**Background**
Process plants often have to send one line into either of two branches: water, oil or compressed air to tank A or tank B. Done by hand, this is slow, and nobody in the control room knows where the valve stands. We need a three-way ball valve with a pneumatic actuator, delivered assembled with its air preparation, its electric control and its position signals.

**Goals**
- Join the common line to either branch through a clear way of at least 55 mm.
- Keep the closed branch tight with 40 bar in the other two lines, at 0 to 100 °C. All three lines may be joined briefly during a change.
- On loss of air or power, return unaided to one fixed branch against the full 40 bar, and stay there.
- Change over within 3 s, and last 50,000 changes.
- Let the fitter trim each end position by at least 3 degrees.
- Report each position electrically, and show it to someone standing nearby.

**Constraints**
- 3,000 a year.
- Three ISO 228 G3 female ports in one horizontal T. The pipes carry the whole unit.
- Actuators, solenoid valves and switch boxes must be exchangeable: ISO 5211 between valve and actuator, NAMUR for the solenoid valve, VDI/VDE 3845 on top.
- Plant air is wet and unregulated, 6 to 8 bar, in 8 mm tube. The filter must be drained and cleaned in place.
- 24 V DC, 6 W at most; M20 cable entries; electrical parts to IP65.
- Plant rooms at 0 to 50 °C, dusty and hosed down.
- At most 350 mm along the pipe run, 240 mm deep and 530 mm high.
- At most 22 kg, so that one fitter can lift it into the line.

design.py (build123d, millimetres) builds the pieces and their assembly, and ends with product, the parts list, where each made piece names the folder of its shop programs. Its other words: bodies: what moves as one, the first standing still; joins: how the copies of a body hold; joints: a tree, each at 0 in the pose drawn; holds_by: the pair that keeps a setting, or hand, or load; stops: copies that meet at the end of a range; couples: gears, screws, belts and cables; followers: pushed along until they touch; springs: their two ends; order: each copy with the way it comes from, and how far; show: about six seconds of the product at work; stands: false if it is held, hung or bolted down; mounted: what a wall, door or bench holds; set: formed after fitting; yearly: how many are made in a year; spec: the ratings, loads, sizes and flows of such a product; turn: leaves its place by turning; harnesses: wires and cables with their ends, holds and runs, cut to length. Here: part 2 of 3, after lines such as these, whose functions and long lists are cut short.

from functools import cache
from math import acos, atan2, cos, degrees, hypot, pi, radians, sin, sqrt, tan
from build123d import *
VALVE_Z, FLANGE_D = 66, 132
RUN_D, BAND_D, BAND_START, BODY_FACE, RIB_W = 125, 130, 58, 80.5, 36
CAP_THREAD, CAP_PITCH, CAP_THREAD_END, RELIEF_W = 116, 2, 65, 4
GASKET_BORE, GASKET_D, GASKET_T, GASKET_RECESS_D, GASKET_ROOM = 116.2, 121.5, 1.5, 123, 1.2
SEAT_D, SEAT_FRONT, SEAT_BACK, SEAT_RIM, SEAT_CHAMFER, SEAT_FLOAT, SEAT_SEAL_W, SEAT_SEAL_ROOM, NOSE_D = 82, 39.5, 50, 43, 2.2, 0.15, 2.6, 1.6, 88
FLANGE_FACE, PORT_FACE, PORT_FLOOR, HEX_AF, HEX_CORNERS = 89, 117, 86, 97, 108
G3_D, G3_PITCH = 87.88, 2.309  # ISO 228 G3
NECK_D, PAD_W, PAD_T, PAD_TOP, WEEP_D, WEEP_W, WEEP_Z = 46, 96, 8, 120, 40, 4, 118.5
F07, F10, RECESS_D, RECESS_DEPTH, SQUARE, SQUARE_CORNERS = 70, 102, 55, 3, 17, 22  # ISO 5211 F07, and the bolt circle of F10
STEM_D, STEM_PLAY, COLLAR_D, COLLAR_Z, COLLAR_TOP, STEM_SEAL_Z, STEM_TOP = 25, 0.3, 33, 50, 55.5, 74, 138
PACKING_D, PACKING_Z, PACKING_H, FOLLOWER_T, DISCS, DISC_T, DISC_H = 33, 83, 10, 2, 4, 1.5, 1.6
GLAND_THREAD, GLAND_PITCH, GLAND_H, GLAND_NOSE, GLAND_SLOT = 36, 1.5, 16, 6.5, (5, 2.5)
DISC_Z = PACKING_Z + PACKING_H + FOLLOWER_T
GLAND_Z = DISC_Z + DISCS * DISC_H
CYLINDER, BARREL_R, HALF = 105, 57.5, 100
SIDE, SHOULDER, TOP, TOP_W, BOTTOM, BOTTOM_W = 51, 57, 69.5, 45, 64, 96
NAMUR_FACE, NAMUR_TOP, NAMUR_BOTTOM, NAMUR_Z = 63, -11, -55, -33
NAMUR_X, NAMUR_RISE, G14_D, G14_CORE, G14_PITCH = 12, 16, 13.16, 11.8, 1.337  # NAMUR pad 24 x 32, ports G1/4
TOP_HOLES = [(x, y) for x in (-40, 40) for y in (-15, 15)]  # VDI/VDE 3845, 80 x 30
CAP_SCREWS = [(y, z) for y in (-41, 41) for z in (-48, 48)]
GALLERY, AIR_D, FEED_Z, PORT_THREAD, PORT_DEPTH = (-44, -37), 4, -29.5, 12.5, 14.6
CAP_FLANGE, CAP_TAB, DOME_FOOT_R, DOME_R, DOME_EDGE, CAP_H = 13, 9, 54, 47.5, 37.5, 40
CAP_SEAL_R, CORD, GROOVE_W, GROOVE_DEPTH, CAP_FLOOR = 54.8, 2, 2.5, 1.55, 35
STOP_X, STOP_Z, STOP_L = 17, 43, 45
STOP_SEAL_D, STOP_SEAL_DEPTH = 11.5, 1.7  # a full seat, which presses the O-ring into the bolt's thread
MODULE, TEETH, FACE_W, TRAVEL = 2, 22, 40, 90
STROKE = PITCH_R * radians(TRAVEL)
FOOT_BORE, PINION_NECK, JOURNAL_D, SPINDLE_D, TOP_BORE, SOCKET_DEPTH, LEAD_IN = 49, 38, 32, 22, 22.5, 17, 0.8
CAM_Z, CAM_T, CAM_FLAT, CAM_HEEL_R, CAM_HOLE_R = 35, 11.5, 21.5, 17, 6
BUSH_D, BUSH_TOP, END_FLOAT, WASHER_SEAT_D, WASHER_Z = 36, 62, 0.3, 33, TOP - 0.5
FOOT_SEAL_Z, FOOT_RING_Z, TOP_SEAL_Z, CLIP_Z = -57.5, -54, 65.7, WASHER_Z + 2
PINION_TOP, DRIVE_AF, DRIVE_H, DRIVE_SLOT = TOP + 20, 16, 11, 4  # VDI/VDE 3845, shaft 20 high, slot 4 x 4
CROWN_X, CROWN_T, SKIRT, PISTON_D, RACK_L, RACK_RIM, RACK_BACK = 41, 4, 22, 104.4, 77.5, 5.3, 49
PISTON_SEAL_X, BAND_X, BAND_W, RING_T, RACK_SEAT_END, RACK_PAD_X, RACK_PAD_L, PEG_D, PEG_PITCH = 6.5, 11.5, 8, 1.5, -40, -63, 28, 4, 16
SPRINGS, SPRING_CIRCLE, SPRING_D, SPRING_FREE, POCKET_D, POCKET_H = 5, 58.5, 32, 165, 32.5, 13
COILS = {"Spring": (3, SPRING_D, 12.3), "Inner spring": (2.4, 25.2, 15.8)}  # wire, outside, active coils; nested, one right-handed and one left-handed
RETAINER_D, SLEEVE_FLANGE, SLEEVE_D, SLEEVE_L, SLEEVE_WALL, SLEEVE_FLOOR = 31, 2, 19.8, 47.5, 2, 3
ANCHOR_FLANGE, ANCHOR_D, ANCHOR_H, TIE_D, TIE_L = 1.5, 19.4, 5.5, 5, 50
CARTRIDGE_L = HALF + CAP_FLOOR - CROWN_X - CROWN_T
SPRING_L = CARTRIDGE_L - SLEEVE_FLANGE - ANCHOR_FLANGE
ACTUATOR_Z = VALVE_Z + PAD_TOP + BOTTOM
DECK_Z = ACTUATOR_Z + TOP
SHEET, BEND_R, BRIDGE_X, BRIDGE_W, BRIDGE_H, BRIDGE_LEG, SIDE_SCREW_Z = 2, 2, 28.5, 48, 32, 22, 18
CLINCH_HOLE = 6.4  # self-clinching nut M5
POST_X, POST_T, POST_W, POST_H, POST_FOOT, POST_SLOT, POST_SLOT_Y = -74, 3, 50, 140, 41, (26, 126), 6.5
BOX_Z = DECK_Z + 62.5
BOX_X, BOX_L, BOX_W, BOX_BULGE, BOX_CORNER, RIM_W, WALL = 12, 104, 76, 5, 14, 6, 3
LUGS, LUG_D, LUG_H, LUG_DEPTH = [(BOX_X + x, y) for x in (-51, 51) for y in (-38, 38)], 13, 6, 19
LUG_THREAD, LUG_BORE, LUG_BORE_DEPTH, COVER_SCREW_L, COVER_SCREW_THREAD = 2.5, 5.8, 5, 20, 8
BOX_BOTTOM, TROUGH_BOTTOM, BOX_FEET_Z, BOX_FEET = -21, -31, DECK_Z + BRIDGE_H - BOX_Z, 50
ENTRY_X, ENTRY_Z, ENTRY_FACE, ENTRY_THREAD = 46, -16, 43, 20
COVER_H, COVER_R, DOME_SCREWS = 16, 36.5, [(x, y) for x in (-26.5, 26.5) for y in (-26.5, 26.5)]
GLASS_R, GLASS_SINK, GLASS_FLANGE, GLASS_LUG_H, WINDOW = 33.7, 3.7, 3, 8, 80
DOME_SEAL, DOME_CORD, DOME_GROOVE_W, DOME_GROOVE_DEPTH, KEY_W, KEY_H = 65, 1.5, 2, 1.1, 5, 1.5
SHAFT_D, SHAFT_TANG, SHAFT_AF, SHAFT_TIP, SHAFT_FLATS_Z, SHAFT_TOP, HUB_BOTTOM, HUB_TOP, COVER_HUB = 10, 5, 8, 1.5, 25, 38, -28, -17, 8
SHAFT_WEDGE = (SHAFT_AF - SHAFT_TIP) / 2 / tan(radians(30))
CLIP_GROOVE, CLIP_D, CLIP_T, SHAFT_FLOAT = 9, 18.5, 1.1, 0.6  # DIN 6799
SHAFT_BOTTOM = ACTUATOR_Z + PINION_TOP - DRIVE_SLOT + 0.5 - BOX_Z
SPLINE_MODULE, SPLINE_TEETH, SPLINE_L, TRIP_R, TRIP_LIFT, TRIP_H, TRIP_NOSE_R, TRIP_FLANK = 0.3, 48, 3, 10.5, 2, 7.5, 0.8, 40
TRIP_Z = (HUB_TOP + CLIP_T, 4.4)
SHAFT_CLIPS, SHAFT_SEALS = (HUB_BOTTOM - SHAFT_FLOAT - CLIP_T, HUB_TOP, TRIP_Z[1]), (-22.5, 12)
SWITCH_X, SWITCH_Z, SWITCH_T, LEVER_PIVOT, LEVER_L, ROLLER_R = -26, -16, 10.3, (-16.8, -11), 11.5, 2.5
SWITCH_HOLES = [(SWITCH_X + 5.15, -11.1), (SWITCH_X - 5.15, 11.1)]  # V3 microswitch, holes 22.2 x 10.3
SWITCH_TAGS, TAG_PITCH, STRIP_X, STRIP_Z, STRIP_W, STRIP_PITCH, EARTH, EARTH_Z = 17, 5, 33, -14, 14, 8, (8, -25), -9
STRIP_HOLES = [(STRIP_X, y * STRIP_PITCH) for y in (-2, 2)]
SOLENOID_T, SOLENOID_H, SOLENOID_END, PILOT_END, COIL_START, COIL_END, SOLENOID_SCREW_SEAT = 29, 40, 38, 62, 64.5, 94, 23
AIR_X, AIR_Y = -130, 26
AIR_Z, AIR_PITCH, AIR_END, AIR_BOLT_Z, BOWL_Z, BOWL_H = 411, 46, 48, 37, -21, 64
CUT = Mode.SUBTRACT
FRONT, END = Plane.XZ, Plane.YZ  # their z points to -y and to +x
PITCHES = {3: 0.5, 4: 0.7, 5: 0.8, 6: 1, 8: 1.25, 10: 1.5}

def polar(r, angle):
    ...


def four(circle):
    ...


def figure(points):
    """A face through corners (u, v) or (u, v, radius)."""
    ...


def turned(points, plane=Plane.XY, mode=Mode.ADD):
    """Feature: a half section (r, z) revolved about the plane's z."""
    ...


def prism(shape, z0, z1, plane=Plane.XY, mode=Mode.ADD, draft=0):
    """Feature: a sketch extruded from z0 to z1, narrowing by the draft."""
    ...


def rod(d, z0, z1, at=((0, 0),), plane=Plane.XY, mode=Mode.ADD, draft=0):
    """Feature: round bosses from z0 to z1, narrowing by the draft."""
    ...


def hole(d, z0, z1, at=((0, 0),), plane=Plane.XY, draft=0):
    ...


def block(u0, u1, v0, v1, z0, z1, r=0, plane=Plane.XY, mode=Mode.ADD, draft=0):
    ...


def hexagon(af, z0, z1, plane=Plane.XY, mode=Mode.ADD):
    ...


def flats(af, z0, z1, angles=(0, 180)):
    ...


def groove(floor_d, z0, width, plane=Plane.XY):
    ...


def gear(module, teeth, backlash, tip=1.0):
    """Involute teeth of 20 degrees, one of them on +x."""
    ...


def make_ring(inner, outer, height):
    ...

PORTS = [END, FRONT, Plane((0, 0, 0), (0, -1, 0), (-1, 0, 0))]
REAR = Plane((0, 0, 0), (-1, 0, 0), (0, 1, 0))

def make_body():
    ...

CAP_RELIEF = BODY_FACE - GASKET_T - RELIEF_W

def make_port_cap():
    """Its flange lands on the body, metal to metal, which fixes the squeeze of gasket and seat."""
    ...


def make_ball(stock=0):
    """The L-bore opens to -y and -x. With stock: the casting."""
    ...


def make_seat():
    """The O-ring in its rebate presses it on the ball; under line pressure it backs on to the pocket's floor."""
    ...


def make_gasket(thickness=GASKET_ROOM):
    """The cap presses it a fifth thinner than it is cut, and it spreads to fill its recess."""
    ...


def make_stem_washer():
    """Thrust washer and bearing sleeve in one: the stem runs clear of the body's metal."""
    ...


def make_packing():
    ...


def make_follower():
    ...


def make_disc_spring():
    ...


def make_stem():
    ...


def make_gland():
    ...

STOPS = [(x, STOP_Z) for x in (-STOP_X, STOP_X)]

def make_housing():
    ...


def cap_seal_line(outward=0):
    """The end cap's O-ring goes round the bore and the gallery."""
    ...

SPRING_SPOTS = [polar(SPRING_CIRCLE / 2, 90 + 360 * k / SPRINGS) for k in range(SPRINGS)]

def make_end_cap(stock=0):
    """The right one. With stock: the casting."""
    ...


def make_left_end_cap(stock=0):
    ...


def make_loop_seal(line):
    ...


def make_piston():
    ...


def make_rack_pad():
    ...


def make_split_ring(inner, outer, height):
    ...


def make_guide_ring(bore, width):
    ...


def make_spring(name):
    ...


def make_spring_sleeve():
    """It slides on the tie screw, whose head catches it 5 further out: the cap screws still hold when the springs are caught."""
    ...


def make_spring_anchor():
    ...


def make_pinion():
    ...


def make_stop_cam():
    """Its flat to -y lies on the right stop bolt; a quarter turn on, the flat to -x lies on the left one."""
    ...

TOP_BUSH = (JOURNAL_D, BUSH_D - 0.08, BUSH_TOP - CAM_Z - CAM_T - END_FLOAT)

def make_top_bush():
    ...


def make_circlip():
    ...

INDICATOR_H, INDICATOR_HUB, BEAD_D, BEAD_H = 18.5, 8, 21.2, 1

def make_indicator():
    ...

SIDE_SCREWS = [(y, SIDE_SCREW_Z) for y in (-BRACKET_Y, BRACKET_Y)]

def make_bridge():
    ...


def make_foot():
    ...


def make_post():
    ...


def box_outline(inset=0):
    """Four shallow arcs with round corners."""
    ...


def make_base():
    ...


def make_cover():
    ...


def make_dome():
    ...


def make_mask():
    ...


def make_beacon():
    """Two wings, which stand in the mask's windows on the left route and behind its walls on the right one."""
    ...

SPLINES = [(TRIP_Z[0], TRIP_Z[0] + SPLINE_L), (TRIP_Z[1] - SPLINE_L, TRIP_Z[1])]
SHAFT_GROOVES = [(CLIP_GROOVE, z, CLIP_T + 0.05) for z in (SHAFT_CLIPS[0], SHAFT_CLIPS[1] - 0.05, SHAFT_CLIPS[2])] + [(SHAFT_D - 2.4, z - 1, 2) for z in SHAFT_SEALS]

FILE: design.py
def make_shaft():
    with BuildPart() as p:
        rod(SHAFT_D - 0.08, SHAFT_BOTTOM, SHAFT_TOP)
        for g in SHAFT_GROOVES:
            groove(*g)
        for z0, z1 in SPLINES:
            prism(gear(SPLINE_MODULE, SPLINE_TEETH, 0.05), z0, z1)
        flats(DRIVE_SLOT - 0.1, SHAFT_BOTTOM, SHAFT_BOTTOM + SHAFT_TANG, (90, 270))
        flats(SHAFT_AF, SHAFT_FLATS_Z, SHAFT_TOP)
        for way in (-1, 1):  # the wedge turns the beacon into line as the cover goes on
            prism(figure([(way * SHAFT_TIP / 2, SHAFT_TOP), (way * SHAFT_AF / 2, SHAFT_TOP), (way * SHAFT_AF / 2, SHAFT_TOP - SHAFT_WEDGE)]), -SHAFT_D, SHAFT_D, FRONT, CUT)
    return p.part


def make_trip_cam():
    """Pushed off its spline against the spring, it can be turned a tooth at a time. The nose points to -x."""
    apex = TRIP_R + TRIP_LIFT + TRIP_NOSE_R * (1 / sin(radians(TRIP_FLANK)) - 1)
    x, y = polar(TRIP_R / 2, TRIP_FLANK)
    with BuildPart() as p:
        rod(2 * TRIP_R, 0, TRIP_H, draft=0.5)
        prism(figure([(-apex, 0, TRIP_NOSE_R), (x - apex, -y), (x - apex, y)]), 0, TRIP_H, draft=0.5)
        prism(gear(SPLINE_MODULE, SPLINE_TEETH, -0.05, tip=1.25), 0, SPLINE_L, mode=CUT)
        hole(SPLINE_MODULE * (SPLINE_TEETH - 1.5), 0, SPLINE_L)
        hole(CAM_SPRING[1] + 0.4, SPLINE_L, TRIP_H, draft=-1)
    return p.part


CAM_SPRING = (1, 17.3, TRIP_Z[1] - TRIP_Z[0] - 2 * SPLINE_L)  # wire, outside, fitted length


def make_cam_spring():
    wire, outer, length = CAM_SPRING
    return make_ring(outer - 2 * wire, outer, length)


def lever_angle(cam_r):
    """The way that a switch lever points when its roller lies on the cam at that radius."""
    far = hypot(*LEVER_PIVOT)
    return degrees(atan2(-LEVER_PIVOT[1], -LEVER_PIVOT[0]) + acos((far**2 + LEVER_L**2 - (cam_r + ROLLER_R) ** 2) / (2 * far * LEVER_L)))


# ---- Bought parts
@cache
def make_screw(d, length, head):
    with BuildPart() as p:
        if head == "hex":
            af, h = {5: (8, 3.5), 6: (10, 4), 8: (13, 5.3), 10: (16, 6.4)}[d]
            add(make_nut(0, af, h))
        elif head == "socket":
            r = {5: 4.25, 8: 6.5}[d]
            turned([(0, 0), (r, 0), (r, d, d / 10), (0, d)])
            hexagon(0.75 * d, d, 0.45 * d, mode=CUT)
        else:
            r, h = {("pan", 3): (2.8, 2.4), ("pan", 4): (4, 3.1), ("button", 5): (4.75, 2.75)}[head, d]
            turned([(0, 0), (r, 0), (r, h, 0.8 * h), (0, h)])
            hexagon(0.6 * d, h, 0.4 * h, mode=CUT)
        rod(d, 0, -length)
    return p.part


@cache
def make_nut(d, af, h):
    with BuildPart() as p:
        hexagon(af, 0, h)
        turned([(d / 2, 0), (af / 2 - 0.1, 0), (0.6 * af, 0.06 * af), (0.6 * af, h - 0.06 * af), (af / 2 - 0.1, h), (d / 2, h)], mode=Mode.INTERSECT)
    return p.part


def make_cover_screw():
    with BuildPart() as p:
        add(make_screw(5, COVER_SCREW_L, "hex"))
        groove(3.8, COVER_SCREW_THREAD - COVER_SCREW_L, COVER_SCREW_L - COVER_SCREW_THREAD)
        for a, b in ((2.4, 0.5), (0.5, 2.4)):
            block(-a, a, -b, b, 1.5, 3.5, mode=CUT)
    return p.part


def make_clinch_nut():
    with BuildPart() as p:
        rod(8.7, 0, 2)
        rod(CLINCH_HOLE, 0, -0.9)
        hole(5, -0.9, 2)
    return p.part


def make_o_ring(bore, cord):
    with BuildPart() as p:
        Torus((bore + cord) / 2, cord / 2)
    return p.part


def make_e_clip():
    with BuildPart() as p:
        add(make_ring(CLIP_GROOVE, CLIP_D, CLIP_T))
        block(0, CLIP_D, -3.8, 3.8, 0, CLIP_T, mode=CUT)
    return p.part


def make_switch():
    with BuildPart() as p:
        block(SWITCH_X - 8, SWITCH_X + 8, -14, 14, 0, SWITCH_T, r=2.5)
        hole(3.1, 0, SWITCH_T, SWITCH_HOLES)
        for z in (1.5, SWITCH_T - 3):
            rod(3.4, z, z + 1.5, [LEVER_PIVOT])
        rod(1.2, 2, SWITCH_T - 2, [LEVER_PIVOT])
        for x in (-TAG_PITCH, 0, TAG_PITCH):  # solder tags, all on one end
            block(SWITCH_X + x - 0.25, SWITCH_X + x + 0.25, 13, SWITCH_TAGS, 3.5, SWITCH_T - 3.5)
    return p.part


def make_switch_lever():
    with BuildPart() as p:
        rod(2.2, -2, 2)
        block(0, LEVER_L, -0.3, 0.3, -2, 2)
        rod(2 * ROLLER_R, -2, 2, [(LEVER_L, 0)])
        hole(1.3, -2, 2)
    return p.part


STRIP_WAYS = [(3.5 - k) * STRIP_PITCH for k in range(8)]


def make_strip():
    with BuildPart() as p:
        block(-STRIP_W / 2, STRIP_W / 2, STRIP_WAYS[-1] - 3, STRIP_WAYS[0] + 3, 0, 7, r=1)
        towers = [(x, y) for x in (-4.2, 4.2) for y in STRIP_WAYS]
        rod(5.2, 7, 12, towers)
        hole(3.6, 8.5, 12, towers)
        hole(3, -STRIP_W, STRIP_W, [(y, 3.5) for y in STRIP_WAYS], END)
        hole(3.2, 0, 7, [(0, y) for _, y in STRIP_HOLES])
    return p.part


def make_cable_gland():
    with BuildPart() as p:
        rod(ENTRY_THREAD, -8, 8)
        hexagon(24, 0, 4.5)
        add(make_nut(0, 24, 14).moved(Pos(0, 0, 6.5)))
        hole(0.8, 8, 19, [polar(hypot(12, s), a + degrees(atan2(s, 12))) for a in range(30, 360, 60) for s in (-4.5, -1.5, 1.5, 4.5)])
        turned([(0, 20), (11.8, 20), (11.8, 28, 5), (0, 28)])
        hole(13, 26.5, 28)
        hole(8, -8, 28)
    return p.part


def make_entry_plug():
    with BuildPart() as p:
        turned([(0, -8), (ENTRY_THREAD / 2, -8), (ENTRY_THREAD / 2, 0), (12, 0), (12, 2.5, 1), (0, 2.5)])
        block(-8, 8, -1, 1, 0.8, 2.5, mode=CUT)
    return p.part


# The solenoid valve: x along it, y up, z out from the NAMUR pad
SOLENOID_SCREWS = [(-NAMUR_X, NAMUR_RISE), (NAMUR_X, -NAMUR_RISE)]
SPOOL = Plane((0, 0, SOLENOID_T / 2), (0, 1, 0), (1, 0, 0))
UNDER = Plane((0, -SOLENOID_H / 2, SOLENOID_T / 2), (1, 0, 0), (0, -1, 0))
COIL_Y, EXHAUST_X, OVERRIDE_X, PLUG_X = -5, 23, PILOT_END - 9, (COIL_START + COIL_END) / 2 + 1
CORE_TUBE = [(COIL_Y + 3, 0)]


def make_solenoid_valve():
    h, t = SOLENOID_H / 2, SOLENOID_T / 2
    with BuildPart() as p:
        block(-h, h, -t, t, -SOLENOID_END, SOLENOID_END, 0.6, SPOOL)
        block(0.3 - h, h - 0.3, 0.3 - t, t - 0.3, SOLENOID_END, PILOT_END, 2, SPOOL)
        rod(8, PILOT_END, COIL_END + 5, CORE_TUBE, SPOOL)
        hole(5, -SOLENOID_H, 5 - SOLENOID_H, [(OVERRIDE_X, 0)], UNDER)
        hole(5.5, 0, SOLENOID_T, SOLENOID_SCREWS)
        hole(9.5, SOLENOID_SCREW_SEAT, SOLENOID_T, SOLENOID_SCREWS)
        hole(20, 0, 1.55, [(-NAMUR_X, 0), (NAMUR_X, 0)])
        hole(8, 0, 8, [(-NAMUR_X, 0), (NAMUR_X, 0)])
        hole(G14_D, 0, -10, [(-EXHAUST_X, 0), (0, 0), (EXHAUST_X, 0)], UNDER)
        block(-EXHAUST_X - 2, -NAMUR_X, -h + 9, 2, 6, 12, mode=CUT)  # the spring rooms are always open to the left silencer
    return p.part


def make_pilot_plate():
    h, t = SOLENOID_H / 2 - 0.3, SOLENOID_T / 2 - 0.3
    with BuildPart() as p:
        block(-h, h, -t, t, PILOT_END, COIL_START, 2.5, SPOOL)
        hole(8.2, PILOT_END, COIL_START, CORE_TUBE, SPOOL)
        y, z = 14, 8
        rod(6, COIL_START, COIL_START + 1, [(y, z)], SPOOL, draft=30)
        for a, b in ((2, 0.4), (0.4, 2)):
            block(y - a, y + a, z - b, z + b, COIL_START, COIL_START + 1, 0, SPOOL, CUT)
    return p.part


def make_override():
    with BuildPart() as p:
        turned([(0, -4), (2.5, -4), (2.5, 4), (4, 4), (4, 5.5, 0.6), (0, 5.5)])
        block(-4, 4, -0.4, 0.4, 4.7, 5.5, mode=CUT)
    return p.part


def make_coil():
    with BuildPart() as p:
        block(COIL_Y - 14, COIL_Y + 14, -11, 11, COIL_START, COIL_END, 2.5, SPOOL)
        hole(8.2, COIL_START, COIL_END, CORE_TUBE, SPOOL)
        hole(3, -1, -11, [(PLUG_X, 0)], UNDER)
    return p.part


def make_coil_nut():
    with BuildPart() as p:
        rod(21, 0, 2)
        rod(18, 0, 6.5, draft=4)
        hole(3, 2.5, 7, [polar(9.6, a) for a in range(0, 360, 45)])
        hole(8, 0, 5.6)
    return p.part


PLUG_Y = COIL_Y - 14 - 18


def make_coil_plug():
    with BuildPart() as p:
        block(COIL_START + 1.5, COIL_END, -10.5, 10.5, -1, 26, 1.5, UNDER)
        block(COIL_START + 3, COIL_END - 1.5, -9, 9, 0.5, 24.5, 0.5, UNDER, CUT)
        block(COIL_START + 6, COIL_END - 4, -7, 7, 0, 15, 1, UNDER)
        rod(6, 15, 25, [(PLUG_X, 0)], UNDER)
        hole(3.2, -1, 26, [(PLUG_X, 0)], UNDER)
        rod(14, COIL_START - 11, COIL_START - 15, [(PLUG_Y, 0)], SPOOL)
        rod(17, COIL_START + 2, COIL_START - 11, [(PLUG_Y, 0)], SPOOL)
        hole(9, COIL_START + 3, COIL_START - 15, [(PLUG_Y, 0)], SPOOL)
    return p.part


def make_plug_nut():
    with BuildPart() as p:
        rod(19, 0, 6)
        hole(4, 0, 6, [polar(10.5, a) for a in range(0, 360, 45)])
        hole(7, 0, 6)
        hole(14, 0, 4.6)
    return p.part


@cache
def make_silencer():
    with BuildPart() as p:
        rod(G14_D, -8, 0)
        hexagon(14, 0, 3.5)
        rod(7, 0, 14)
        with Locations((0, 0, 6.5), (0, 0, 10)):
            Torus(4.6, 1.3)
        turned([(0, 12), (6, 12), (7.2, 14), (7.2, 22, 1), (0, 22)])
        hole(0.9, 15, 22, [polar(7.3, a) for a in range(0, 360, 15)])
        hole(5, -8, 18)
    return p.part


def make_fitting():
    with BuildPart() as p:
        rod(G14_D, -8, 0)
        hexagon(14, 0, 14)
        rod(13.6, 14, 17)
        hole(8, 2, 17)
        hole(10, 11, 17)
        hole(11.6, 11, 15)
        hole(6, -8, 2)
    return p.part


def make_release_ring():
    with BuildPart() as p:
        turned([(4, -4), (5.6, -4), (5.6, -2), (4.95, -2), (4.95, 1.5), (7.3, 1.5, 0.5), (7.3, 3.5, 0.5), (4, 3.5)])
    return p.part


# The air unit, from the middle of its air way
OILER, REGULATOR = (0, -AIR_PITCH / 2), (0, AIR_PITCH / 2)
SIGHT, OIL_TUBE = (0, OILER[1] - 11), (2, OILER[1] + 2)
HANGER_Z, HANGER_W, HANGER_TOP, AIR_BOLT_Y = 25.5, 27, 45, POST_SLOT_Y - AIR_Y
AIR_BRACKET_X, BONNET_D, BOWL_THREAD, SIGHT_THREAD = POST_X - AIR_X, 33, 36, 18


def make_air_heads():
    with BuildPart() as p:
        block(-11, 11, -AIR_END, AIR_END, -10.5, 11.5, r=1.5)
        for _, y in (OILER, REGULATOR):
            block(-17, 17, y - 15, y + 15, -8, 10, r=4)
            rod(41.5, BOWL_Z, -8, [(0, y)])
            hole(BOWL_THREAD, BOWL_Z, BOWL_Z + 8, [(0, y)])
        hole(6, BOWL_Z, BOWL_Z + 15, [REGULATOR])
        hole(4, BOWL_Z, BOWL_Z + 14, [OIL_TUBE])
        rod(25, 10, 18, [SIGHT])
        hole(SIGHT_THREAD, 12, 18, [SIGHT])
        rod(11, 10, 14, [(-8, OILER[1] + 10)])
        rod(38, 10, HANGER_Z, [REGULATOR], draft=4)
        rod(BONNET_D, HANGER_Z, 45, [REGULATOR])
        rod(31, 45, 67, [REGULATOR], draft=2)
        rod(24, 67, 69, [REGULATOR], draft=70)
        hole(2.4, 46, 68, [(u, v + REGULATOR[1]) for u, v in (polar(15.7, a) for a in range(0, 360, 20))])
        rod(12, -17, -26, [(REGULATOR[1], 0)], END)
        turned([(0, -25), (17, -25), (22, -29), (22, -45, 1), (20, -45), (20, -44), (0, -44)], END.shift_origin((0, *REGULATOR[::-1])))  # gauge
        for way in (-1, 1):
            hole(G14_D, way * AIR_END, way * (AIR_END - PORT_THREAD), plane=FRONT)
    return p.part


def make_bowl():
    with BuildPart() as p:
        turned([(0, -BOWL_H), (6.5, -BOWL_H, 1), (7, 8 - BOWL_H), (16.2, 8 - BOWL_H, 7), (18.3, -4), (19.2, -4), (19.2, 0), (BOWL_THREAD / 2, 0), (BOWL_THREAD / 2, 7), (16.2, 7), (14, 10.2 - BOWL_H, 5), (0, 10.2 - BOWL_H)])
        hole(8, -BOWL_H, 7 - BOWL_H)
        rod(2.6, -3, -15, [polar(17.9, a) for a in range(0, 360, 45)])
    return p.part


def make_sight_dome():
    with BuildPart() as p:
        turned([(0, 19), (5.5, 19), (5.5, 14), (9, 14, 3), (9.6, 0), (SIGHT_THREAD / 2, 0), (SIGHT_THREAD / 2, -5), (7.6, -5), (7.2, 10, 2), (0, 10)])
        rod(2, 0, 9, [polar(9.2, a) for a in range(30, 360, 60)])
        hole(6, 0, 19)
    return p.part


def make_needle():
    with BuildPart() as p:
        turned([(0, 7), (1.5, 7), (3, 10), (3, 21), (2, 21), (2, 28), (0, 28)])
    return p.part


def make_needle_knob():
    with BuildPart() as p:
        turned([(0, 29), (2, 29), (2, 21), (6, 21), (7, 23), (7, 32, 0.6), (0, 32)])
        hole(0.9, 24, 32, [polar(7.1, a) for a in range(10, 360, 20)])
    return p.part


def make_panel_nut():
    with BuildPart() as p:
        add(make_ring(BONNET_D, 40, 9))
        hole(4, 0, 9, [polar(21.2, a) for a in range(0, 360, 30)])
    return p.part


def hanger_plate(end):
    """The regulator bracket's arm, which runs back and outward from the post"""
    y = REGULATOR[1]
    with BuildSketch() as s:
        add(figure([(end, -HANGER_W), (end, 0), (43, 0, 5), (0, y + 30, 19), (-30, y, 19), (25, -HANGER_W, 10)]))
        with Locations(REGULATOR):
            Circle(BONNET_D / 2 + 0.2, mode=CUT)
    return s.sketch


def make_air_bracket():
    bend = AIR_BRACKET_X - SHEET - BEND_R
    with BuildPart() as p:
        prism(hanger_plate(bend - 1), HANGER_Z, HANGER_Z + SHEET)
        prism(figure([(bend - 1, HANGER_Z), (AIR_BRACKET_X, HANGER_Z, SHEET + BEND_R), (AIR_BRACKET_X, HANGER_TOP), (AIR_BRACKET_X - SHEET, HANGER_TOP),
                      (AIR_BRACKET_X - SHEET, HANGER_Z + SHEET, BEND_R), (bend - 1, HANGER_Z + SHEET)]), 0, HANGER_W, FRONT)
        hole(6.6, bend, AIR_BRACKET_X, [(AIR_BOLT_Y, AIR_BOLT_Z)], END)
    return p.part


def make_filter_element():
    with BuildPart() as p:
        turned([(0, 14), (3, 14), (3, 8), (8, 8), (8, -15), (12, -18), (12, -19), (0, -19)])
    return p.part


def make_drain():
    with BuildPart() as p:
        turned([(0, 6), (4, 6), (4, 0), (5.5, 0), (5.5, -3), (3.5, -3), (3.5, -6), (2.5, -6), (2.5, -11, 1.5), (0, -11)])
    return p.part


def facing(x, y, z, way, spin=0):
    """A place whose z points that way."""
    across = (1, 0, 0) if way[0] == 0 else (0, 1, 0)
    return Plane((x, y, z), across, way).location * Rot(0, 0, spin)


UP, DOWN, LEFT, RIGHT, TO_FRONT, TO_REAR = (0, 0, 1), (0, 0, -1), (-1, 0, 0), (1, 0, 0), (0, -1, 0), (0, 1, 0)
PORT_WAYS = [RIGHT, TO_FRONT, LEFT]
PRESSED, FREE = lever_angle(TRIP_R + TRIP_LIFT), lever_angle(TRIP_R)

if __name__ == "__main__":
    valve, actuator, deck, box = Pos(0, 0, VALVE_Z), Pos(0, 0, ACTUATOR_Z), Pos(0, 0, DECK_Z), Pos(0, 0, BOX_Z)
    lid, air = box * Pos(0, 0, COVER_H), Pos(AIR_X, AIR_Y, AIR_Z)
    solenoid = actuator * facing(0, -NAMUR_FACE, NAMUR_Z, TO_FRONT)
    ports = [valve * facing(0, 0, 0, way) for way in PORT_WAYS]
    halves = [Rot(0, 0, 0), Rot(0, 0, 180)]
    pistons = [actuator * half * Pos(CROWN_X, 0, 0) for half in halves]
    port_cap, seat, gasket, piston, rack_pad, foot, trip_cam = make_port_cap(), make_seat(), make_gasket(), make_piston(), make_rack_pad(), make_foot(), make_trip_cam()
    cap_seal, washer_5, bowl, fitting, release = make_loop_seal(cap_seal_line()), make_ring(5.3, 10, 1), make_bowl(), make_fitting(), make_release_ring()
    sleeve, anchor, clinch_nut, disc_spring, cover_screw = make_spring_sleeve(), make_spring_anchor(), make_clinch_nut(), make_disc_spring(), make_cover_screw()
    pockets = [*ports, valve * REAR.location]
    cartridges = [place * facing(CROWN_T, y, z, RIGHT) for place in pistons for y, z in SPRING_SPOTS]
    fittings = [solenoid * UNDER.location, air * facing(0, AIR_END, 0, TO_REAR)]
    post_bolt = air * facing(AIR_BRACKET_X - SHEET, AIR_BOLT_Y, AIR_BOLT_Z, LEFT)
    assembly = Compound(children=[
        valve * make_body(),  # Valve body-1
        *[port * Rot(0, 0, spin) * port_cap for port, spin in zip(ports, (35, 50, 30))],  # Port cap
        *[port * Pos(0, 0, BODY_FACE - GASKET_ROOM) * gasket for port in ports],  # Cap gasket
        *[pocket * seat for pocket in pockets],  # Seat
        *[pocket * Pos(0, 0, SEAT_BACK - SEAT_SEAL_ROOM / 2) * make_o_ring(SEAT_D - 2 * CORD, CORD) for pocket in pockets],  # Seat seal
        valve * make_ball(),  # Ball-1
        valve * make_stem(),  # Stem-1
        valve * make_stem_washer(),  # Stem washer-1
        valve * Pos(0, 0, STEM_SEAL_Z) * make_o_ring(20.5, 2.5),  # Stem seal-1
        valve * Pos(0, 0, PACKING_Z) * make_packing(),  # Packing-1
        valve * Pos(0, 0, PACKING_Z + PACKING_H) * make_follower(),  # Packing follower-1
        *[valve * Pos(0, 0, DISC_Z + (k + 0.5) * DISC_H) * Rot(180 * k, 0, 0) * disc_spring for k in range(DISCS)],  # Disc spring
        valve * Pos(0, 0, GLAND_Z) * make_gland(),  # Gland-1
        *[valve * facing(x, y, PAD_TOP - PAD_T, DOWN) * make_split_ring(10.2, 18.1, 2.2) for x, y in four(F10)],  # Pad washer
        *[valve * facing(x, y, PAD_TOP - PAD_T - 2.2, DOWN) * make_screw(10, 25, "hex") for x, y in four(F10)],  # Pad bolt
        actuator * make_housing(),  # Housing-1
        actuator * Pos(HALF, 0, 0) * make_end_cap(0),  # Right end cap-1
        actuator * Pos(-HALF, 0, 0) * make_left_end_cap(),  # Left end cap-1
        *[actuator * END.offset(way * (HALF + GROOVE_DEPTH / 2)).location * cap_seal for way in (1, -1)],  # End cap seal
        *[actuator * half * facing(HALF + CAP_FLANGE, y, z, RIGHT) * make_screw(8, 30, "socket") for half in halves for y, z in CAP_SCREWS],  # End cap screw
        *[place * piston for place in pistons],  # Piston
        *[place * facing(PISTON_SEAL_X, 0, 0, RIGHT) * make_o_ring(98.4, 3.5) for place in pistons],  # Piston seal
        *[place * facing(BAND_X + 0.1, 0, 0, RIGHT, 90) * make_guide_ring(CYLINDER, BAND_W) for place in pistons],  # Piston guide ring
        *[place * facing(RACK_PAD_X, -RACK_BACK, 0, TO_FRONT) * rack_pad for place in pistons],  # Rack pad
        *[place * sleeve for place in cartridges],  # Spring sleeve
        *[place * Pos(0, 0, SLEEVE_FLANGE) * make_spring("Spring") for place in cartridges],  # Spring
        *[place * Pos(0, 0, SLEEVE_FLANGE) * make_spring("Inner spring") for place in cartridges],  # Inner spring
        *[place * Pos(0, 0, CARTRIDGE_L) * anchor for place in cartridges],  # Spring anchor
        *[place * facing(0, 0, CARTRIDGE_L - 0.5 - TIE_L, DOWN) * make_screw(TIE_D, TIE_L, "button") for place in cartridges],  # Tie screw
        actuator * make_pinion(),  # Pinion-1
        actuator * Pos(0, 0, CAM_Z) * make_stop_cam(),  # Stop cam-1
        actuator * Pos(0, 0, BUSH_TOP - TOP_BUSH[2]) * make_top_bush(),  # Top bush-1
        actuator * Pos(0, 0, FOOT_RING_Z + 0.1) * make_guide_ring(FOOT_BORE, 5),  # Pinion guide ring-1
        actuator * Pos(0, 0, FOOT_SEAL_Z) * make_o_ring(44, 2.5),  # Lower pinion seal-1
        actuator * Pos(0, 0, TOP_SEAL_Z) * make_o_ring(18, 2.5),  # Upper pinion seal-1
        actuator * Pos(0, 0, WASHER_Z) * make_ring(22.2, 32, 1),  # Thrust washer-1
        actuator * Pos(0, 0, WASHER_Z + 1) * make_ring(22, 32, 1),  # Shim washer-1
        actuator * Pos(0, 0, CLIP_Z) * make_circlip(),  # Circlip-1
        actuator * Pos(0, 0, PINION_TOP - DRIVE_H - INDICATOR_HUB) * make_indicator(),  # Indicator cap-1
        *[actuator * facing(x, -CAM_FLAT - STOP_L, z, TO_FRONT, 30) * make_screw(8, STOP_L, "hex") for x, z in STOPS],  # Stop bolt
        *[actuator * facing(x, -SIDE - 1.6, z, TO_FRONT, 10) * make_nut(8, 13, 6.8) for x, z in STOPS],  # Lock nut
        *[actuator * facing(x, -SIDE, z, TO_FRONT) * make_ring(8.4, 16, 1.6) for x, z in STOPS],  # Stop washer
        *[actuator * facing(x, STOP_SEAL_DEPTH / 2 - SIDE, z, TO_FRONT) * make_o_ring(7.5, 2) for x, z in STOPS],  # Stop seal
        *[deck * half * foot for half in halves],  # Bracket foot
        deck * make_bridge(),  # Bracket bridge-1
        *[deck * half * facing(BRIDGE_X - SHEET, y, z, LEFT) * clinch_nut for half in halves for y, z in SIDE_SCREWS],  # Bridge nut
        deck * Pos(POST_X, 0, SHEET) * make_post(),  # Air unit bracket-1
        *[deck * Pos(x, y, SHEET) * make_screw(5, 10, "button") for x, y in TOP_HOLES if x > 0],  # Foot screw
        *[deck * Pos(x, y, SHEET + POST_T) * make_screw(5, 12, "button") for x, y in TOP_HOLES if x < 0],  # Long foot screw
        *[deck * half * facing(BRIDGE_X + SHEET, y, z, RIGHT) * washer_5 for half in halves for y, z in SIDE_SCREWS],  # Bridge washer
        *[deck * half * facing(BRIDGE_X + SHEET + 1, y, z, RIGHT) * make_screw(5, 8, "hex") for half in halves for y, z in SIDE_SCREWS],  # Bridge screw
        *[deck * facing(x, y, BRIDGE_H - SHEET, DOWN) * make_screw(6, 10, "hex") for x, y in four(BOX_FEET)],  # Box bolt
        box * make_base(),  # Box base-1
        box * make_cover(),  # Box cover-1
        box * Pos(0, 0, -GROOVE_DEPTH / 2) * make_loop_seal(box_outline(RIM_W / 2)),  # Cover seal-1
        *[box * Pos(x, y, LUG_H) * washer_5 for x, y in LUGS],  # Cover washer
        *[box * Pos(x, y, LUG_H + 1) * cover_screw for x, y in LUGS],  # Cover screw
        box * make_shaft(),  # Box shaft-1
        *[box * Pos(0, 0, z) * make_o_ring(7.5, 1.5) for z in SHAFT_SEALS],  # Shaft seal
        *[box * Pos(0, 0, z) * make_e_clip() for z in SHAFT_CLIPS],  # Shaft clip
        box * Pos(0, 0, TRIP_Z[0]) * Rot(0, 0, -TRAVEL) * trip_cam,  # Yellow cam-1
        box * facing(0, 0, TRIP_Z[1], DOWN) * trip_cam,  # Red cam-1
        box * Pos(0, 0, TRIP_Z[0] + SPLINE_L) * make_cam_spring(),  # Cam spring-1
        *[box * Pos(0, 0, SWITCH_Z + k * SWITCH_T) * make_switch() for k in (0, 1)],  # Microswitch
        *[box * Pos(*LEVER_PIVOT, SWITCH_Z + (k + 0.5) * SWITCH_T) * Rot(0, 0, a) * make_switch_lever() for k, a in enumerate((FREE, PRESSED))],  # Switch lever
        *[box * Pos(x, y, SWITCH_Z + 2 * SWITCH_T) * make_screw(3, 25, "pan") for x, y in SWITCH_HOLES],  # Switch screw
        box * Pos(STRIP_X, 0, STRIP_Z) * make_strip(),  # Terminal strip-1
        *[box * Pos(x, y, STRIP_Z + 7) * make_screw(3, 12, "pan") for x, y in STRIP_HOLES],  # Strip screw
        box * Pos(*EARTH, EARTH_Z) * make_ring(4.3, 9, 0.8),  # Earth washer-1
        box * Pos(*EARTH, EARTH_Z + 0.8) * make_screw(4, 6, "pan"),  # Earth screw-1
        box * facing(ENTRY_X, -ENTRY_FACE, ENTRY_Z, TO_FRONT, 30) * make_cable_gland(),  # Cable gland-1
        box * facing(ENTRY_X, ENTRY_FACE, ENTRY_Z, TO_REAR) * make_entry_plug(),  # Entry plug-1
        lid * make_beacon(),  # Beacon-1
        lid * make_mask(),  # Beacon mask-1
        lid * Pos(0, 0, -DOME_GROOVE_DEPTH / 2) * make_o_ring(DOME_SEAL, DOME_CORD),  # Dome seal-1
        lid * make_dome(),  # Dome-1
        *[lid * Pos(x, y, GLASS_FLANGE) * make_screw(4, 8, "pan") for x, y in DOME_SCREWS],  # Dome screw
        solenoid * make_solenoid_valve(),  # Solenoid valve-1
        solenoid * make_pilot_plate(),  # Pilot plate-1
        solenoid * facing(OVERRIDE_X, SOLENOID_H / 2 - 0.3, SOLENOID_T / 2, TO_REAR) * make_override(),  # Manual override-1
        solenoid * make_coil(),  # Coil-1
        solenoid * SPOOL.location * Pos(*CORE_TUBE[0], COIL_END) * make_coil_nut(),  # Coil nut-1
        solenoid * make_coil_plug(),  # Coil plug-1
        solenoid * UNDER.location * Pos(PLUG_X, 0, 26) * make_screw(3, 35, "pan"),  # Plug screw-1
        solenoid * facing(COIL_START - 11, PLUG_Y, SOLENOID_T / 2, LEFT) * make_plug_nut(),  # Plug nut-1
        *[solenoid * Pos(x, 0, 0.775) * make_o_ring(16, 2) for x in (-NAMUR_X, NAMUR_X)],  # Port seal
        *[solenoid * Pos(x, y, SOLENOID_SCREW_SEAT) * make_screw(5, 30, "socket") for x, y in SOLENOID_SCREWS],  # Solenoid screw
        *[solenoid * UNDER.location * Pos(x, 0, 0) * make_silencer() for x in (-EXHAUST_X, EXHAUST_X)],  # Silencer
        *[place * fitting for place in fittings],  # Push-in fitting
        *[place * Pos(0, 0, 17) * release for place in fittings],  # Release ring
        air * make_air_heads(),  # Air unit-1
        *[air * Pos(*spot, BOWL_Z) * bowl for spot in (OILER, REGULATOR)],  # Bowl
        air * Pos(*OIL_TUBE, BOWL_Z + 14 - BOWL_H) * make_ring(2.5, 4, BOWL_H),  # Oil tube-1
        air * Pos(*SIGHT, 18) * make_sight_dome(),  # Sight dome-1
        air * Pos(*SIGHT, 18) * make_needle(),  # Oil needle-1
        air * Pos(*SIGHT, 18) * make_needle_knob(),  # Needle knob-1
        air * Pos(*REGULATOR, BOWL_Z) * make_filter_element(),  # Filter element-1
        air * Pos(*REGULATOR, BOWL_Z - BOWL_H) * make_drain(),  # Drain-1
        air * make_air_bracket(),  # Regulator bracket-1
        air * Pos(*REGULATOR, HANGER_Z + SHEET) * make_panel_nut(),  # Panel nut-1
        post_bolt * make_screw(6, 20, "hex"),  # Air unit bolt-1
        post_bolt * Pos(0, 0, -2 - POST_T - 1.6) * make_ring(6.4, 12, 1.6),  # Air unit washer-1
        post_bolt * Pos(0, 0, -2 - POST_T - 1.6 - 5.2) * make_nut(6, 10, 5.2),  # Air unit nut-1
    ])


def copies(name, count, first=1):
    return [f"{name}-{k}" for k in range(first, first + count)]


def made(folder, material, finish, *threads):
    return {"folder": folder, "material": material, "finish": finish, **({"threads": list(threads)} if threads else {})}


def bought(name, finish, material=None, **more):
    return {"bought": name, "finish": finish, **({"material": material} if material else {}), **more}


def screwed(male, d, pitch, z0, z1, at=(0, 0), plane=Plane.XY):
    start, end = (list(plane.from_local_coords((*at, z))) for z in (z0, z1))
    return {"male": male, "d": d, "pitch": pitch, "from": start, "to": end}


def put(names, way=UP, travel=40):
    return {"put": [names] if isinstance(names, str) else names, "from": list(way), "travel": travel}


def along(way, distance):
    return [distance * w for w in way]


STAINLESS, BLACK, RED, NBR = "stainless steel", "black paint", "#d8141c paint", "rubber NBR"
SOLENOID = "NAMUR solenoid valve 3/2, normally shut, with spring-room vent, G1/4, 1.5 to 8 bar, coil 24 V DC 4.8 W with plug, IP65"
AIR_UNIT = "filter-regulator and lubricator G1/4, 0.5 to 9 bar, with gauge and panel nut"
SWITCH, FITTING = "V3 changeover microswitch with roller lever, 16 A 250 V", "push-in fitting G1/4 for tube 8"
G14_STUD, M20_STUD = [screwed(True, G14_D, G14_PITCH, 0, -8)], [screwed(True, ENTRY_THREAD, 1.5, 0, -8)]
SOLENOID_PARTS = ["Solenoid valve-1", "Pilot plate-1", "Manual override-1", "Coil-1", "Coil nut-1", "Coil plug-1", "Plug nut-1"]
AIR_PARTS = ["Air unit-1", "Bowl-1", "Bowl-2", "Oil tube-1", "Sight dome-1", "Oil needle-1", "Needle knob-1", "Filter element-1", "Drain-1"]
SIDES = [(1, "right", RIGHT), (2, "left", LEFT)]
WORKING_BAR, AIR_BAR, AIR_BAR_MOST, VALVE_TORQUE = 40, 6, 8, 58
SPRING_RATE = 2 * SPRINGS * sum(81500 * wire**4 / (8 * (outer - wire) ** 3 * turns) for wire, outer, turns in COILS.values())
SPRING_END_FORCE = SPRING_RATE * (SPRING_FREE - SPRING_L)
AIR_FORCE = 2 * AIR_BAR / 10 * pi * CYLINDER**2 / 4

def switch_wires(k, name, first_way, length, through, colours):
    """Three wires from a microswitch's tags to three ways of the terminal strip."""
    z = BOX_Z + SWITCH_Z + (k - 0.5) * SWITCH_T
    return {"name": f"{name} switch", "after": "Strip screw-2",
            "ends": {"switch": {"on": f"Microswitch-{k}", "by": "solder", "at": [SWITCH_X, SWITCH_TAGS, z], "out": TO_REAR, "row": RIGHT, "pitch": TAG_PITCH},
                     "strip": {"on": "Terminal strip-1", "by": "screw", "at": [STRIP_X - STRIP_W / 2, STRIP_WAYS[first_way + 1], BOX_Z + STRIP_Z + 3.5], "out": LEFT, "row": TO_FRONT, "pitch": STRIP_PITCH}},
            "runs": [["switch", length, *([x, y, z] for x, y in through), "strip"]],
            "wires": [[f"{name} {net}", f"switch.{n}", f"strip.{n}", f"0.5 mm2 {colour}", 1] for n, (net, colour) in enumerate(zip(("COM", "NO", "NC"), colours), 1)]}


def fit_cartridges(k, way):
    """Each pair of springs is screwed between its anchor and sleeve, then laid into the piston."""
    inward = along(way, -1)
    return [step for n in range(SPRINGS * (k - 1) + 1, SPRINGS * k + 1) for step in (
        {"group": f"cartridge {n}", "steps": [put(f"Spring anchor-{n}"), *[put(f"{name}-{n}", inward, 95) for name in COILS], put(f"Spring sleeve-{n}", inward, 55), put(f"Tie screw-{n}", inward, 95)]}, put(f"@cartridge {n}", way, 60))]


UPWARD = {"at": [0, 0, 0], "axis": UP}

product = {
    "name": "Pneumatically actuated three-way ball valve DN80",
    "yearly": 3000,
    "pieces": {
        # Body, port caps and ball are CF8M, the casting grade of 316, and are solution annealed at the foundry
        "Valve body": made("valve_body", "stainless steel 316", STAINLESS, screwed(False, GLAND_THREAD, GLAND_PITCH, WEEP_Z, GLAND_Z + 4.5),
                           *[screwed(False, CAP_THREAD, CAP_PITCH, BODY_FACE, CAP_THREAD_END, plane=port) for port in PORTS]),
        "Port cap": made("port_cap", "stainless steel 316", STAINLESS, screwed(True, CAP_THREAD, CAP_PITCH, CAP_THREAD_END + 1, CAP_RELIEF),
                         screwed(False, G3_D, G3_PITCH, PORT_FACE, PORT_FLOOR + RELIEF_W)),
        "Cap gasket": {**made("cap_gasket", "PTFE", "white plastic"), "set": True},
        "Seat": made("seat", "PTFE", "white plastic"),  # a filled PTFE (PPL)
        "Ball": made("ball", "stainless steel 316", "chrome"),
        "Stem": made("stem", "stainless steel 316", STAINLESS),  # cold-drawn bar, proof stress 350; its weakest section is the square, outside the seals
        "Stem washer": made("stem_washer", "PTFE", "white plastic"),
        "Packing": made("packing", "PTFE", "white plastic"),  # the disc springs keep 2 kN on it as it wears
        "Packing follower": made("follower", "stainless steel 304", STAINLESS),
        "Gland": made("gland", "stainless steel 304", STAINLESS, screwed(True, GLAND_THREAD, GLAND_PITCH, GLAND_NOSE + 1.5, GLAND_H)),
        "Housing": made("housing", "aluminium 6063-T6", "grey anodised aluminium", *[screwed(False, 8, PITCHES[8], SIDE - STOP_SEAL_DEPTH, 36, spot, FRONT) for spot in STOPS]),
        "Right end cap": made("right_end_cap", "aluminium A380", RED),
        "Left end cap": made("left_end_cap", "aluminium A380", RED),
        "Piston": made("piston", "aluminium A380", "aluminium"),
        "Rack pad": made("rack_pad", "acetal (POM)", "white plastic"),
        # Both springs are of silicon-chromium wire, stress-relieved, ground at the ends, shot peened and preset
        "Spring": made("spring", "spring steel", "blackened steel"),
        "Inner spring": made("inner_spring", "spring steel", "blackened steel"),
        "Spring sleeve": made("spring_sleeve", "PA6-GF30", "black plastic"),
        "Spring anchor": made("spring_anchor", "sintered steel", "blackened steel", screwed(False, TIE_D, PITCHES[TIE_D], 0, -ANCHOR_H)),
        "Pinion": made("pinion", "alloy steel 42CrMo4", "nickel"),
        "Stop cam": made("stop_cam", "steel C45", "blackened steel"),
        "Top bush": made("top_bush", "acetal (POM)", "white plastic"),
        "Indicator cap": made("indicator_cap", "ABS", "black plastic"),
        "Bracket foot": made("bracket_foot", "steel DC01", BLACK),
        "Bracket bridge": made("bracket_bridge", "steel DC01", BLACK),
        "Air unit bracket": made("air_unit_bracket", "structural steel S355", BLACK),
        "Regulator bracket": made("regulator_bracket", "steel DC01", BLACK),
        "Box base": made("box_base", "aluminium A380", BLACK),
        "Box cover": made("box_cover", "aluminium A380", BLACK),
        "Box shaft": made("box_shaft", "stainless steel 303", STAINLESS),
        "Yellow cam": made("trip_cam", "acetal (POM)", "yellow plastic"),
        "Red cam": made("trip_cam", "acetal (POM)", "red plastic"),
        "Cam spring": made("cam_spring", "stainless steel 304", STAINLESS),
        "Beacon": made("beacon", "ABS", "#e8262c plastic"),
        "Beacon mask": made("beacon_mask", "ABS", "black plastic"),
        "Dome": made("dome", "PC", "clear"),
        **{name: bought(size, STAINLESS) for name, size in {
            "Pad bolt": "ISO4017 M10x25", "End cap screw": "ISO4762 M8x30", "Stop bolt": "ISO4017 M8x45", "Lock nut": "ISO4032 M8", "Stop washer": "ISO7089 M8",
            "Bridge screw": "ISO4017 M5x8", "Bridge washer": "ISO7089 M5", "Box bolt": "ISO4017 M6x10", "Cover washer": "ISO7089 M5", "Shaft clip": "DIN6799 9",
            "Switch screw": "ISO7045 M3x25", "Strip screw": "ISO7045 M3x12", "Earth screw": "ISO7045 M4x6", "Earth washer": "ISO7089 M4", "Dome screw": "ISO7045 M4x8",
            "Tie screw": "ISO7380 M5x50", "Bridge nut": "CLINCH M5", "Solenoid screw": "ISO4762 M5x30", "Plug screw": "ISO7045 M3x35", "Air unit washer": "ISO7089 M6", "Air unit nut": "ISO4032 M6"}.items()},
        "Cover screw": bought("captive hexagon screw DIN 7964 M5 x 20, waisted", STAINLESS, "stainless steel 304", threads=[screwed(True, 5, PITCHES[5], COVER_SCREW_THREAD - COVER_SCREW_L, -COVER_SCREW_L)]),
        "Disc spring": bought("valve stem disc spring 32.8 x 25.2 x 1.5, free height 1.9", STAINLESS, "stainless spring steel 301"),
        "Pad washer": bought("spring lock washer DIN 127 B10", STAINLESS, "stainless spring steel 301"),
        "Foot screw": bought("ISO7380 M5x10", "blackened steel"),
        "Long foot screw": bought("ISO7380 M5x12", "blackened steel"),
        "Air unit bolt": bought("ISO4017 M6x20", "brass", "bolt steel 23MnB4"),
        **{name: bought(size, "black rubber", NBR) for name, size in {
            "Piston seal": "ORING 98x3.5", "Lower pinion seal": "ORING 44x2.5", "Upper pinion seal": "ORING 18x2.5", "Stop seal": "ORING 7.5x2", "Shaft seal": "ORING 7.5x1.5", "Port seal": "ORING 16x2",
            "Dome seal": "ORING 65x1.5", "End cap seal": "O-ring 112 x 2 NBR, laid in its groove", "Cover seal": "O-ring 104 x 2 NBR, laid in its groove"}.items()},
        "Stem seal": bought("ORING 20.5x2.5", "black rubber", "rubber FKM"),
        "Seat seal": bought("ORING 78x2", "black rubber", "rubber FKM"),
        "Piston guide ring": bought("split guide ring 105 x 102 x 8", "white plastic", "acetal (POM)", flexible=True),
        "Pinion guide ring": bought("split guide ring 49 x 46 x 5", "white plastic", "acetal (POM)", flexible=True),
        "Thrust washer": bought("thrust washer 22 x 32 x 1", "white plastic", "acetal (POM)"),
        "Shim washer": bought("shim ring DIN 988 22 x 32 x 1", STAINLESS, "stainless steel 304"),
        "Circlip": bought("circlip DIN 471 22 x 1.2", STAINLESS, "stainless spring steel 301", flexible=True),
        "Microswitch": bought(SWITCH, "dark grey plastic", "PBT-GF30 V0", grams=6),
        "Switch lever": bought(SWITCH, STAINLESS, "stainless steel 304", grams=1),
        "Terminal strip": bought("terminal strip 8-way, pitch 8, 2.5 mm2", "white plastic", "PA6 V0", grams=18),
        "Cable gland": bought("cable gland M20x1.5 IP68", "black plastic", "PA6", threads=M20_STUD),
        "Entry plug": bought("blanking plug M20x1.5 IP68", "black plastic", "PA6", threads=M20_STUD),
        "Solenoid valve": bought(SOLENOID, "#1c1c1e paint", "aluminium 6061-T6", grams=220, threads=[
            *[screwed(False, G14_D, G14_PITCH, 0, -10, (x, 0), UNDER) for x in (-EXHAUST_X, 0, EXHAUST_X)],
            screwed(False, 5, 0.5, -SOLENOID_H, 5 - SOLENOID_H, (OVERRIDE_X, 0), UNDER), screwed(True, 8, 0.75, COIL_END - 1, COIL_END + 5, *CORE_TUBE, SPOOL)]),
        "Pilot plate": bought(SOLENOID, "nickel", "steel DC01"),
        "Manual override": bought(SOLENOID, "nickel", "brass C360", threads=[screwed(True, 5, 0.5, -4, 2)]),
        "Coil": bought(SOLENOID, "black plastic", "PA6-GF30", grams=60, threads=[screwed(False, 3, 0.5, -1, -11, (PLUG_X, 0), UNDER)]),
        "Coil nut": bought(SOLENOID, "black plastic", "PA6-GF30", threads=[screwed(False, 8, 0.75, 0, 5.6)]),
        "Coil plug": bought(SOLENOID, "clear", "PA6", threads=[screwed(True, 14, 1, COIL_START - 11, COIL_START - 15, (PLUG_Y, 0), SPOOL)]),
        "Plug nut": bought(SOLENOID, "black plastic", "PA6", threads=[screwed(False, 14, 1, 0, 4.6)]),
        "Silencer": bought("throttling exhaust silencer G1/4", "brass", "brass C360", threads=G14_STUD),
        "Push-in fitting": bought(FITTING, "nickel", "brass C360", threads=G14_STUD),
        "Release ring": bought(FITTING, "black plastic", "acetal (POM)"),
        "Air unit": bought(AIR_UNIT, BLACK, "aluminium A380", grams=380, threads=[
            *[screwed(False, G14_D, G14_PITCH, w * AIR_PITCH, w * (AIR_PITCH - 11), plane=FRONT) for w in (-1, 1)],
            *[screwed(False, BOWL_THREAD, 1.5, BOWL_Z, BOWL_Z + 8, spot) for spot in (OILER, REGULATOR)],
            screwed(False, 6, 1, BOWL_Z + 8, BOWL_Z + 15, REGULATOR), screwed(False, SIGHT_THREAD, 1, 18, 12, SIGHT), screwed(True, BONNET_D, 1.5, 27, 40, REGULATOR)]),
        "Bowl": bought(AIR_UNIT, "clear", "PC", threads=[screwed(True, BOWL_THREAD, 1.5, 0, 7), screwed(False, 8, 1, -BOWL_H, 7 - BOWL_H)]),
        "Sight dome": bought(AIR_UNIT, "clear", "PC", threads=[screwed(True, SIGHT_THREAD, 1, 0, -5), screwed(False, 6, 0.5, 19, 10)]),
        "Oil needle": bought(AIR_UNIT, "brass", "brass C360", threads=[screwed(True, 6, 0.5, 10, 21)]),
        "Needle knob": bought(AIR_UNIT, "black plastic", "acetal (POM)"),
        "Filter element": bought(AIR_UNIT, "bronze", "sintered bronze", grams=15, threads=[screwed(True, 6, 1, 8, 14)]),
        "Drain": bought(AIR_UNIT, "brass", "brass C360", threads=[screwed(True, 8, 1, 0, 6)]),
        "Oil tube": bought(AIR_UNIT, "white plastic", "TPU"),
        "Panel nut": bought(AIR_UNIT, "red plastic", "acetal (POM)", threads=[screwed(False, BONNET_D, 1.5, 0, 7.5)]),
    },
    "bodies": {
        "frame": ["Valve body-1"],
        # The ball floats on the stem's tang, and each trip cam can be reset by 7.5 degrees a tooth
        "drive": ["Pinion-1", "Stop cam-1", "Pinion guide ring-1", "Lower pinion seal-1", "Upper pinion seal-1", "Shim washer-1", "Circlip-1", "Indicator cap-1", "Stem-1", "Stem seal-1", "Ball-1",
                  "Box shaft-1", *copies("Shaft seal", 2), *copies("Shaft clip", 3), "Yellow cam-1", "Red cam-1", "Cam spring-1", "Beacon-1"],
        **{f"{side} piston": [f"Piston-{k}", f"Piston seal-{k}", f"Piston guide ring-{k}", f"Rack pad-{k}", *copies("Spring sleeve", SPRINGS, SPRINGS * (k - 1) + 1)] for k, side, _ in SIDES},
        "lower lever": ["Switch lever-1"],
        "upper lever": ["Switch lever-2"],
    },
    # Port caps, gland, box bolts and the brackets' screws also go in with thread-locking adhesive, and the air fittings with sealant
    "joins": [["Indicator cap-1", "Pinion-1", "snap"], *[[nut, "Bracket bridge-1", "press"] for nut in copies("Bridge nut", 4)],
              *[[f"Tie screw-{n}", f"Spring anchor-{n}", "glue"] for n in range(1, 2 * SPRINGS + 1)],  # thread-locking adhesive
              ["Needle knob-1", "Oil needle-1", "press"], ["Oil tube-1", "Air unit-1", "press"], *[[f"Release ring-{k}", f"Push-in fitting-{k}", "snap"] for k in (1, 2)]],
    "joints": [
        # Air holds the drive on one stop, the springs on the other; each stop bolt sets its end by 5 degrees either way, and is drawn locked
        {"name": "turn", "type": "hinge", "on": "frame", "moves": "drive", **UPWARD, "range": [0, TRAVEL], "holds_by": "load"},
        *[{"name": f"{side} stroke", "type": "slide", "on": "frame", "moves": f"{side} piston", "at": [way[0] * CROWN_X, 0, ACTUATOR_Z], "axis": way, "range": [0, STROKE]} for _, side, way in SIDES],
        {"name": "lower switch", "type": "hinge", "on": "frame", "moves": "lower lever", "at": [*LEVER_PIVOT, BOX_Z], "axis": UP, "range": [0, PRESSED - FREE]},
        {"name": "upper switch", "type": "hinge", "on": "frame", "moves": "upper lever", "at": [*LEVER_PIVOT, BOX_Z], "axis": UP, "range": [FREE - PRESSED, 0]},
    ],
    "stops": [{"joint": "turn", "at": 0, "between": ["Stop cam-1", "Stop bolt-2"]}, {"joint": "turn", "at": TRAVEL, "between": ["Stop cam-1", "Stop bolt-1"]}],
    # The pistons drive the pinion, not the pinion them
    "couples": [{"follows": f"{side} stroke", "drive": "turn", "ratio": STROKE / TRAVEL, "between": [f"Piston-{k}", "Pinion-1"]} for k, side, _ in SIDES],
    "followers": [{"joint": "lower switch", "between": ["Switch lever-1", "Yellow cam-1"], "toward": -1}, {"joint": "upper switch", "between": ["Switch lever-2", "Red cam-1"], "toward": -1}],
    "springs": [{"copy": f"{name}-{SPRINGS * (k - 1) + n}", "from": [f"{side} piston", [way[0] * (CROWN_X + CROWN_T + SLEEVE_FLANGE), way[0] * y, ACTUATOR_Z + z]],
                 "to": ["frame", [way[0] * (HALF + CAP_FLOOR - ANCHOR_FLANGE), way[0] * y, ACTUATOR_Z + z]]}
                for name in COILS for k, side, way in SIDES for n, (y, z) in enumerate(SPRING_SPOTS, 1)],
    "order": [
        put("Valve body-1"), put("Seat seal-4", TO_FRONT, 140), put("Seat-4", TO_FRONT, 140),
        {"group": "stem", "steps": [put("Stem-1"), put("Stem washer-1", UP, 90), put("Stem seal-1", UP, 75)]},
        {"put": ["@stem"], "path": [[0, 0, -87], [0, -110, 0]]},
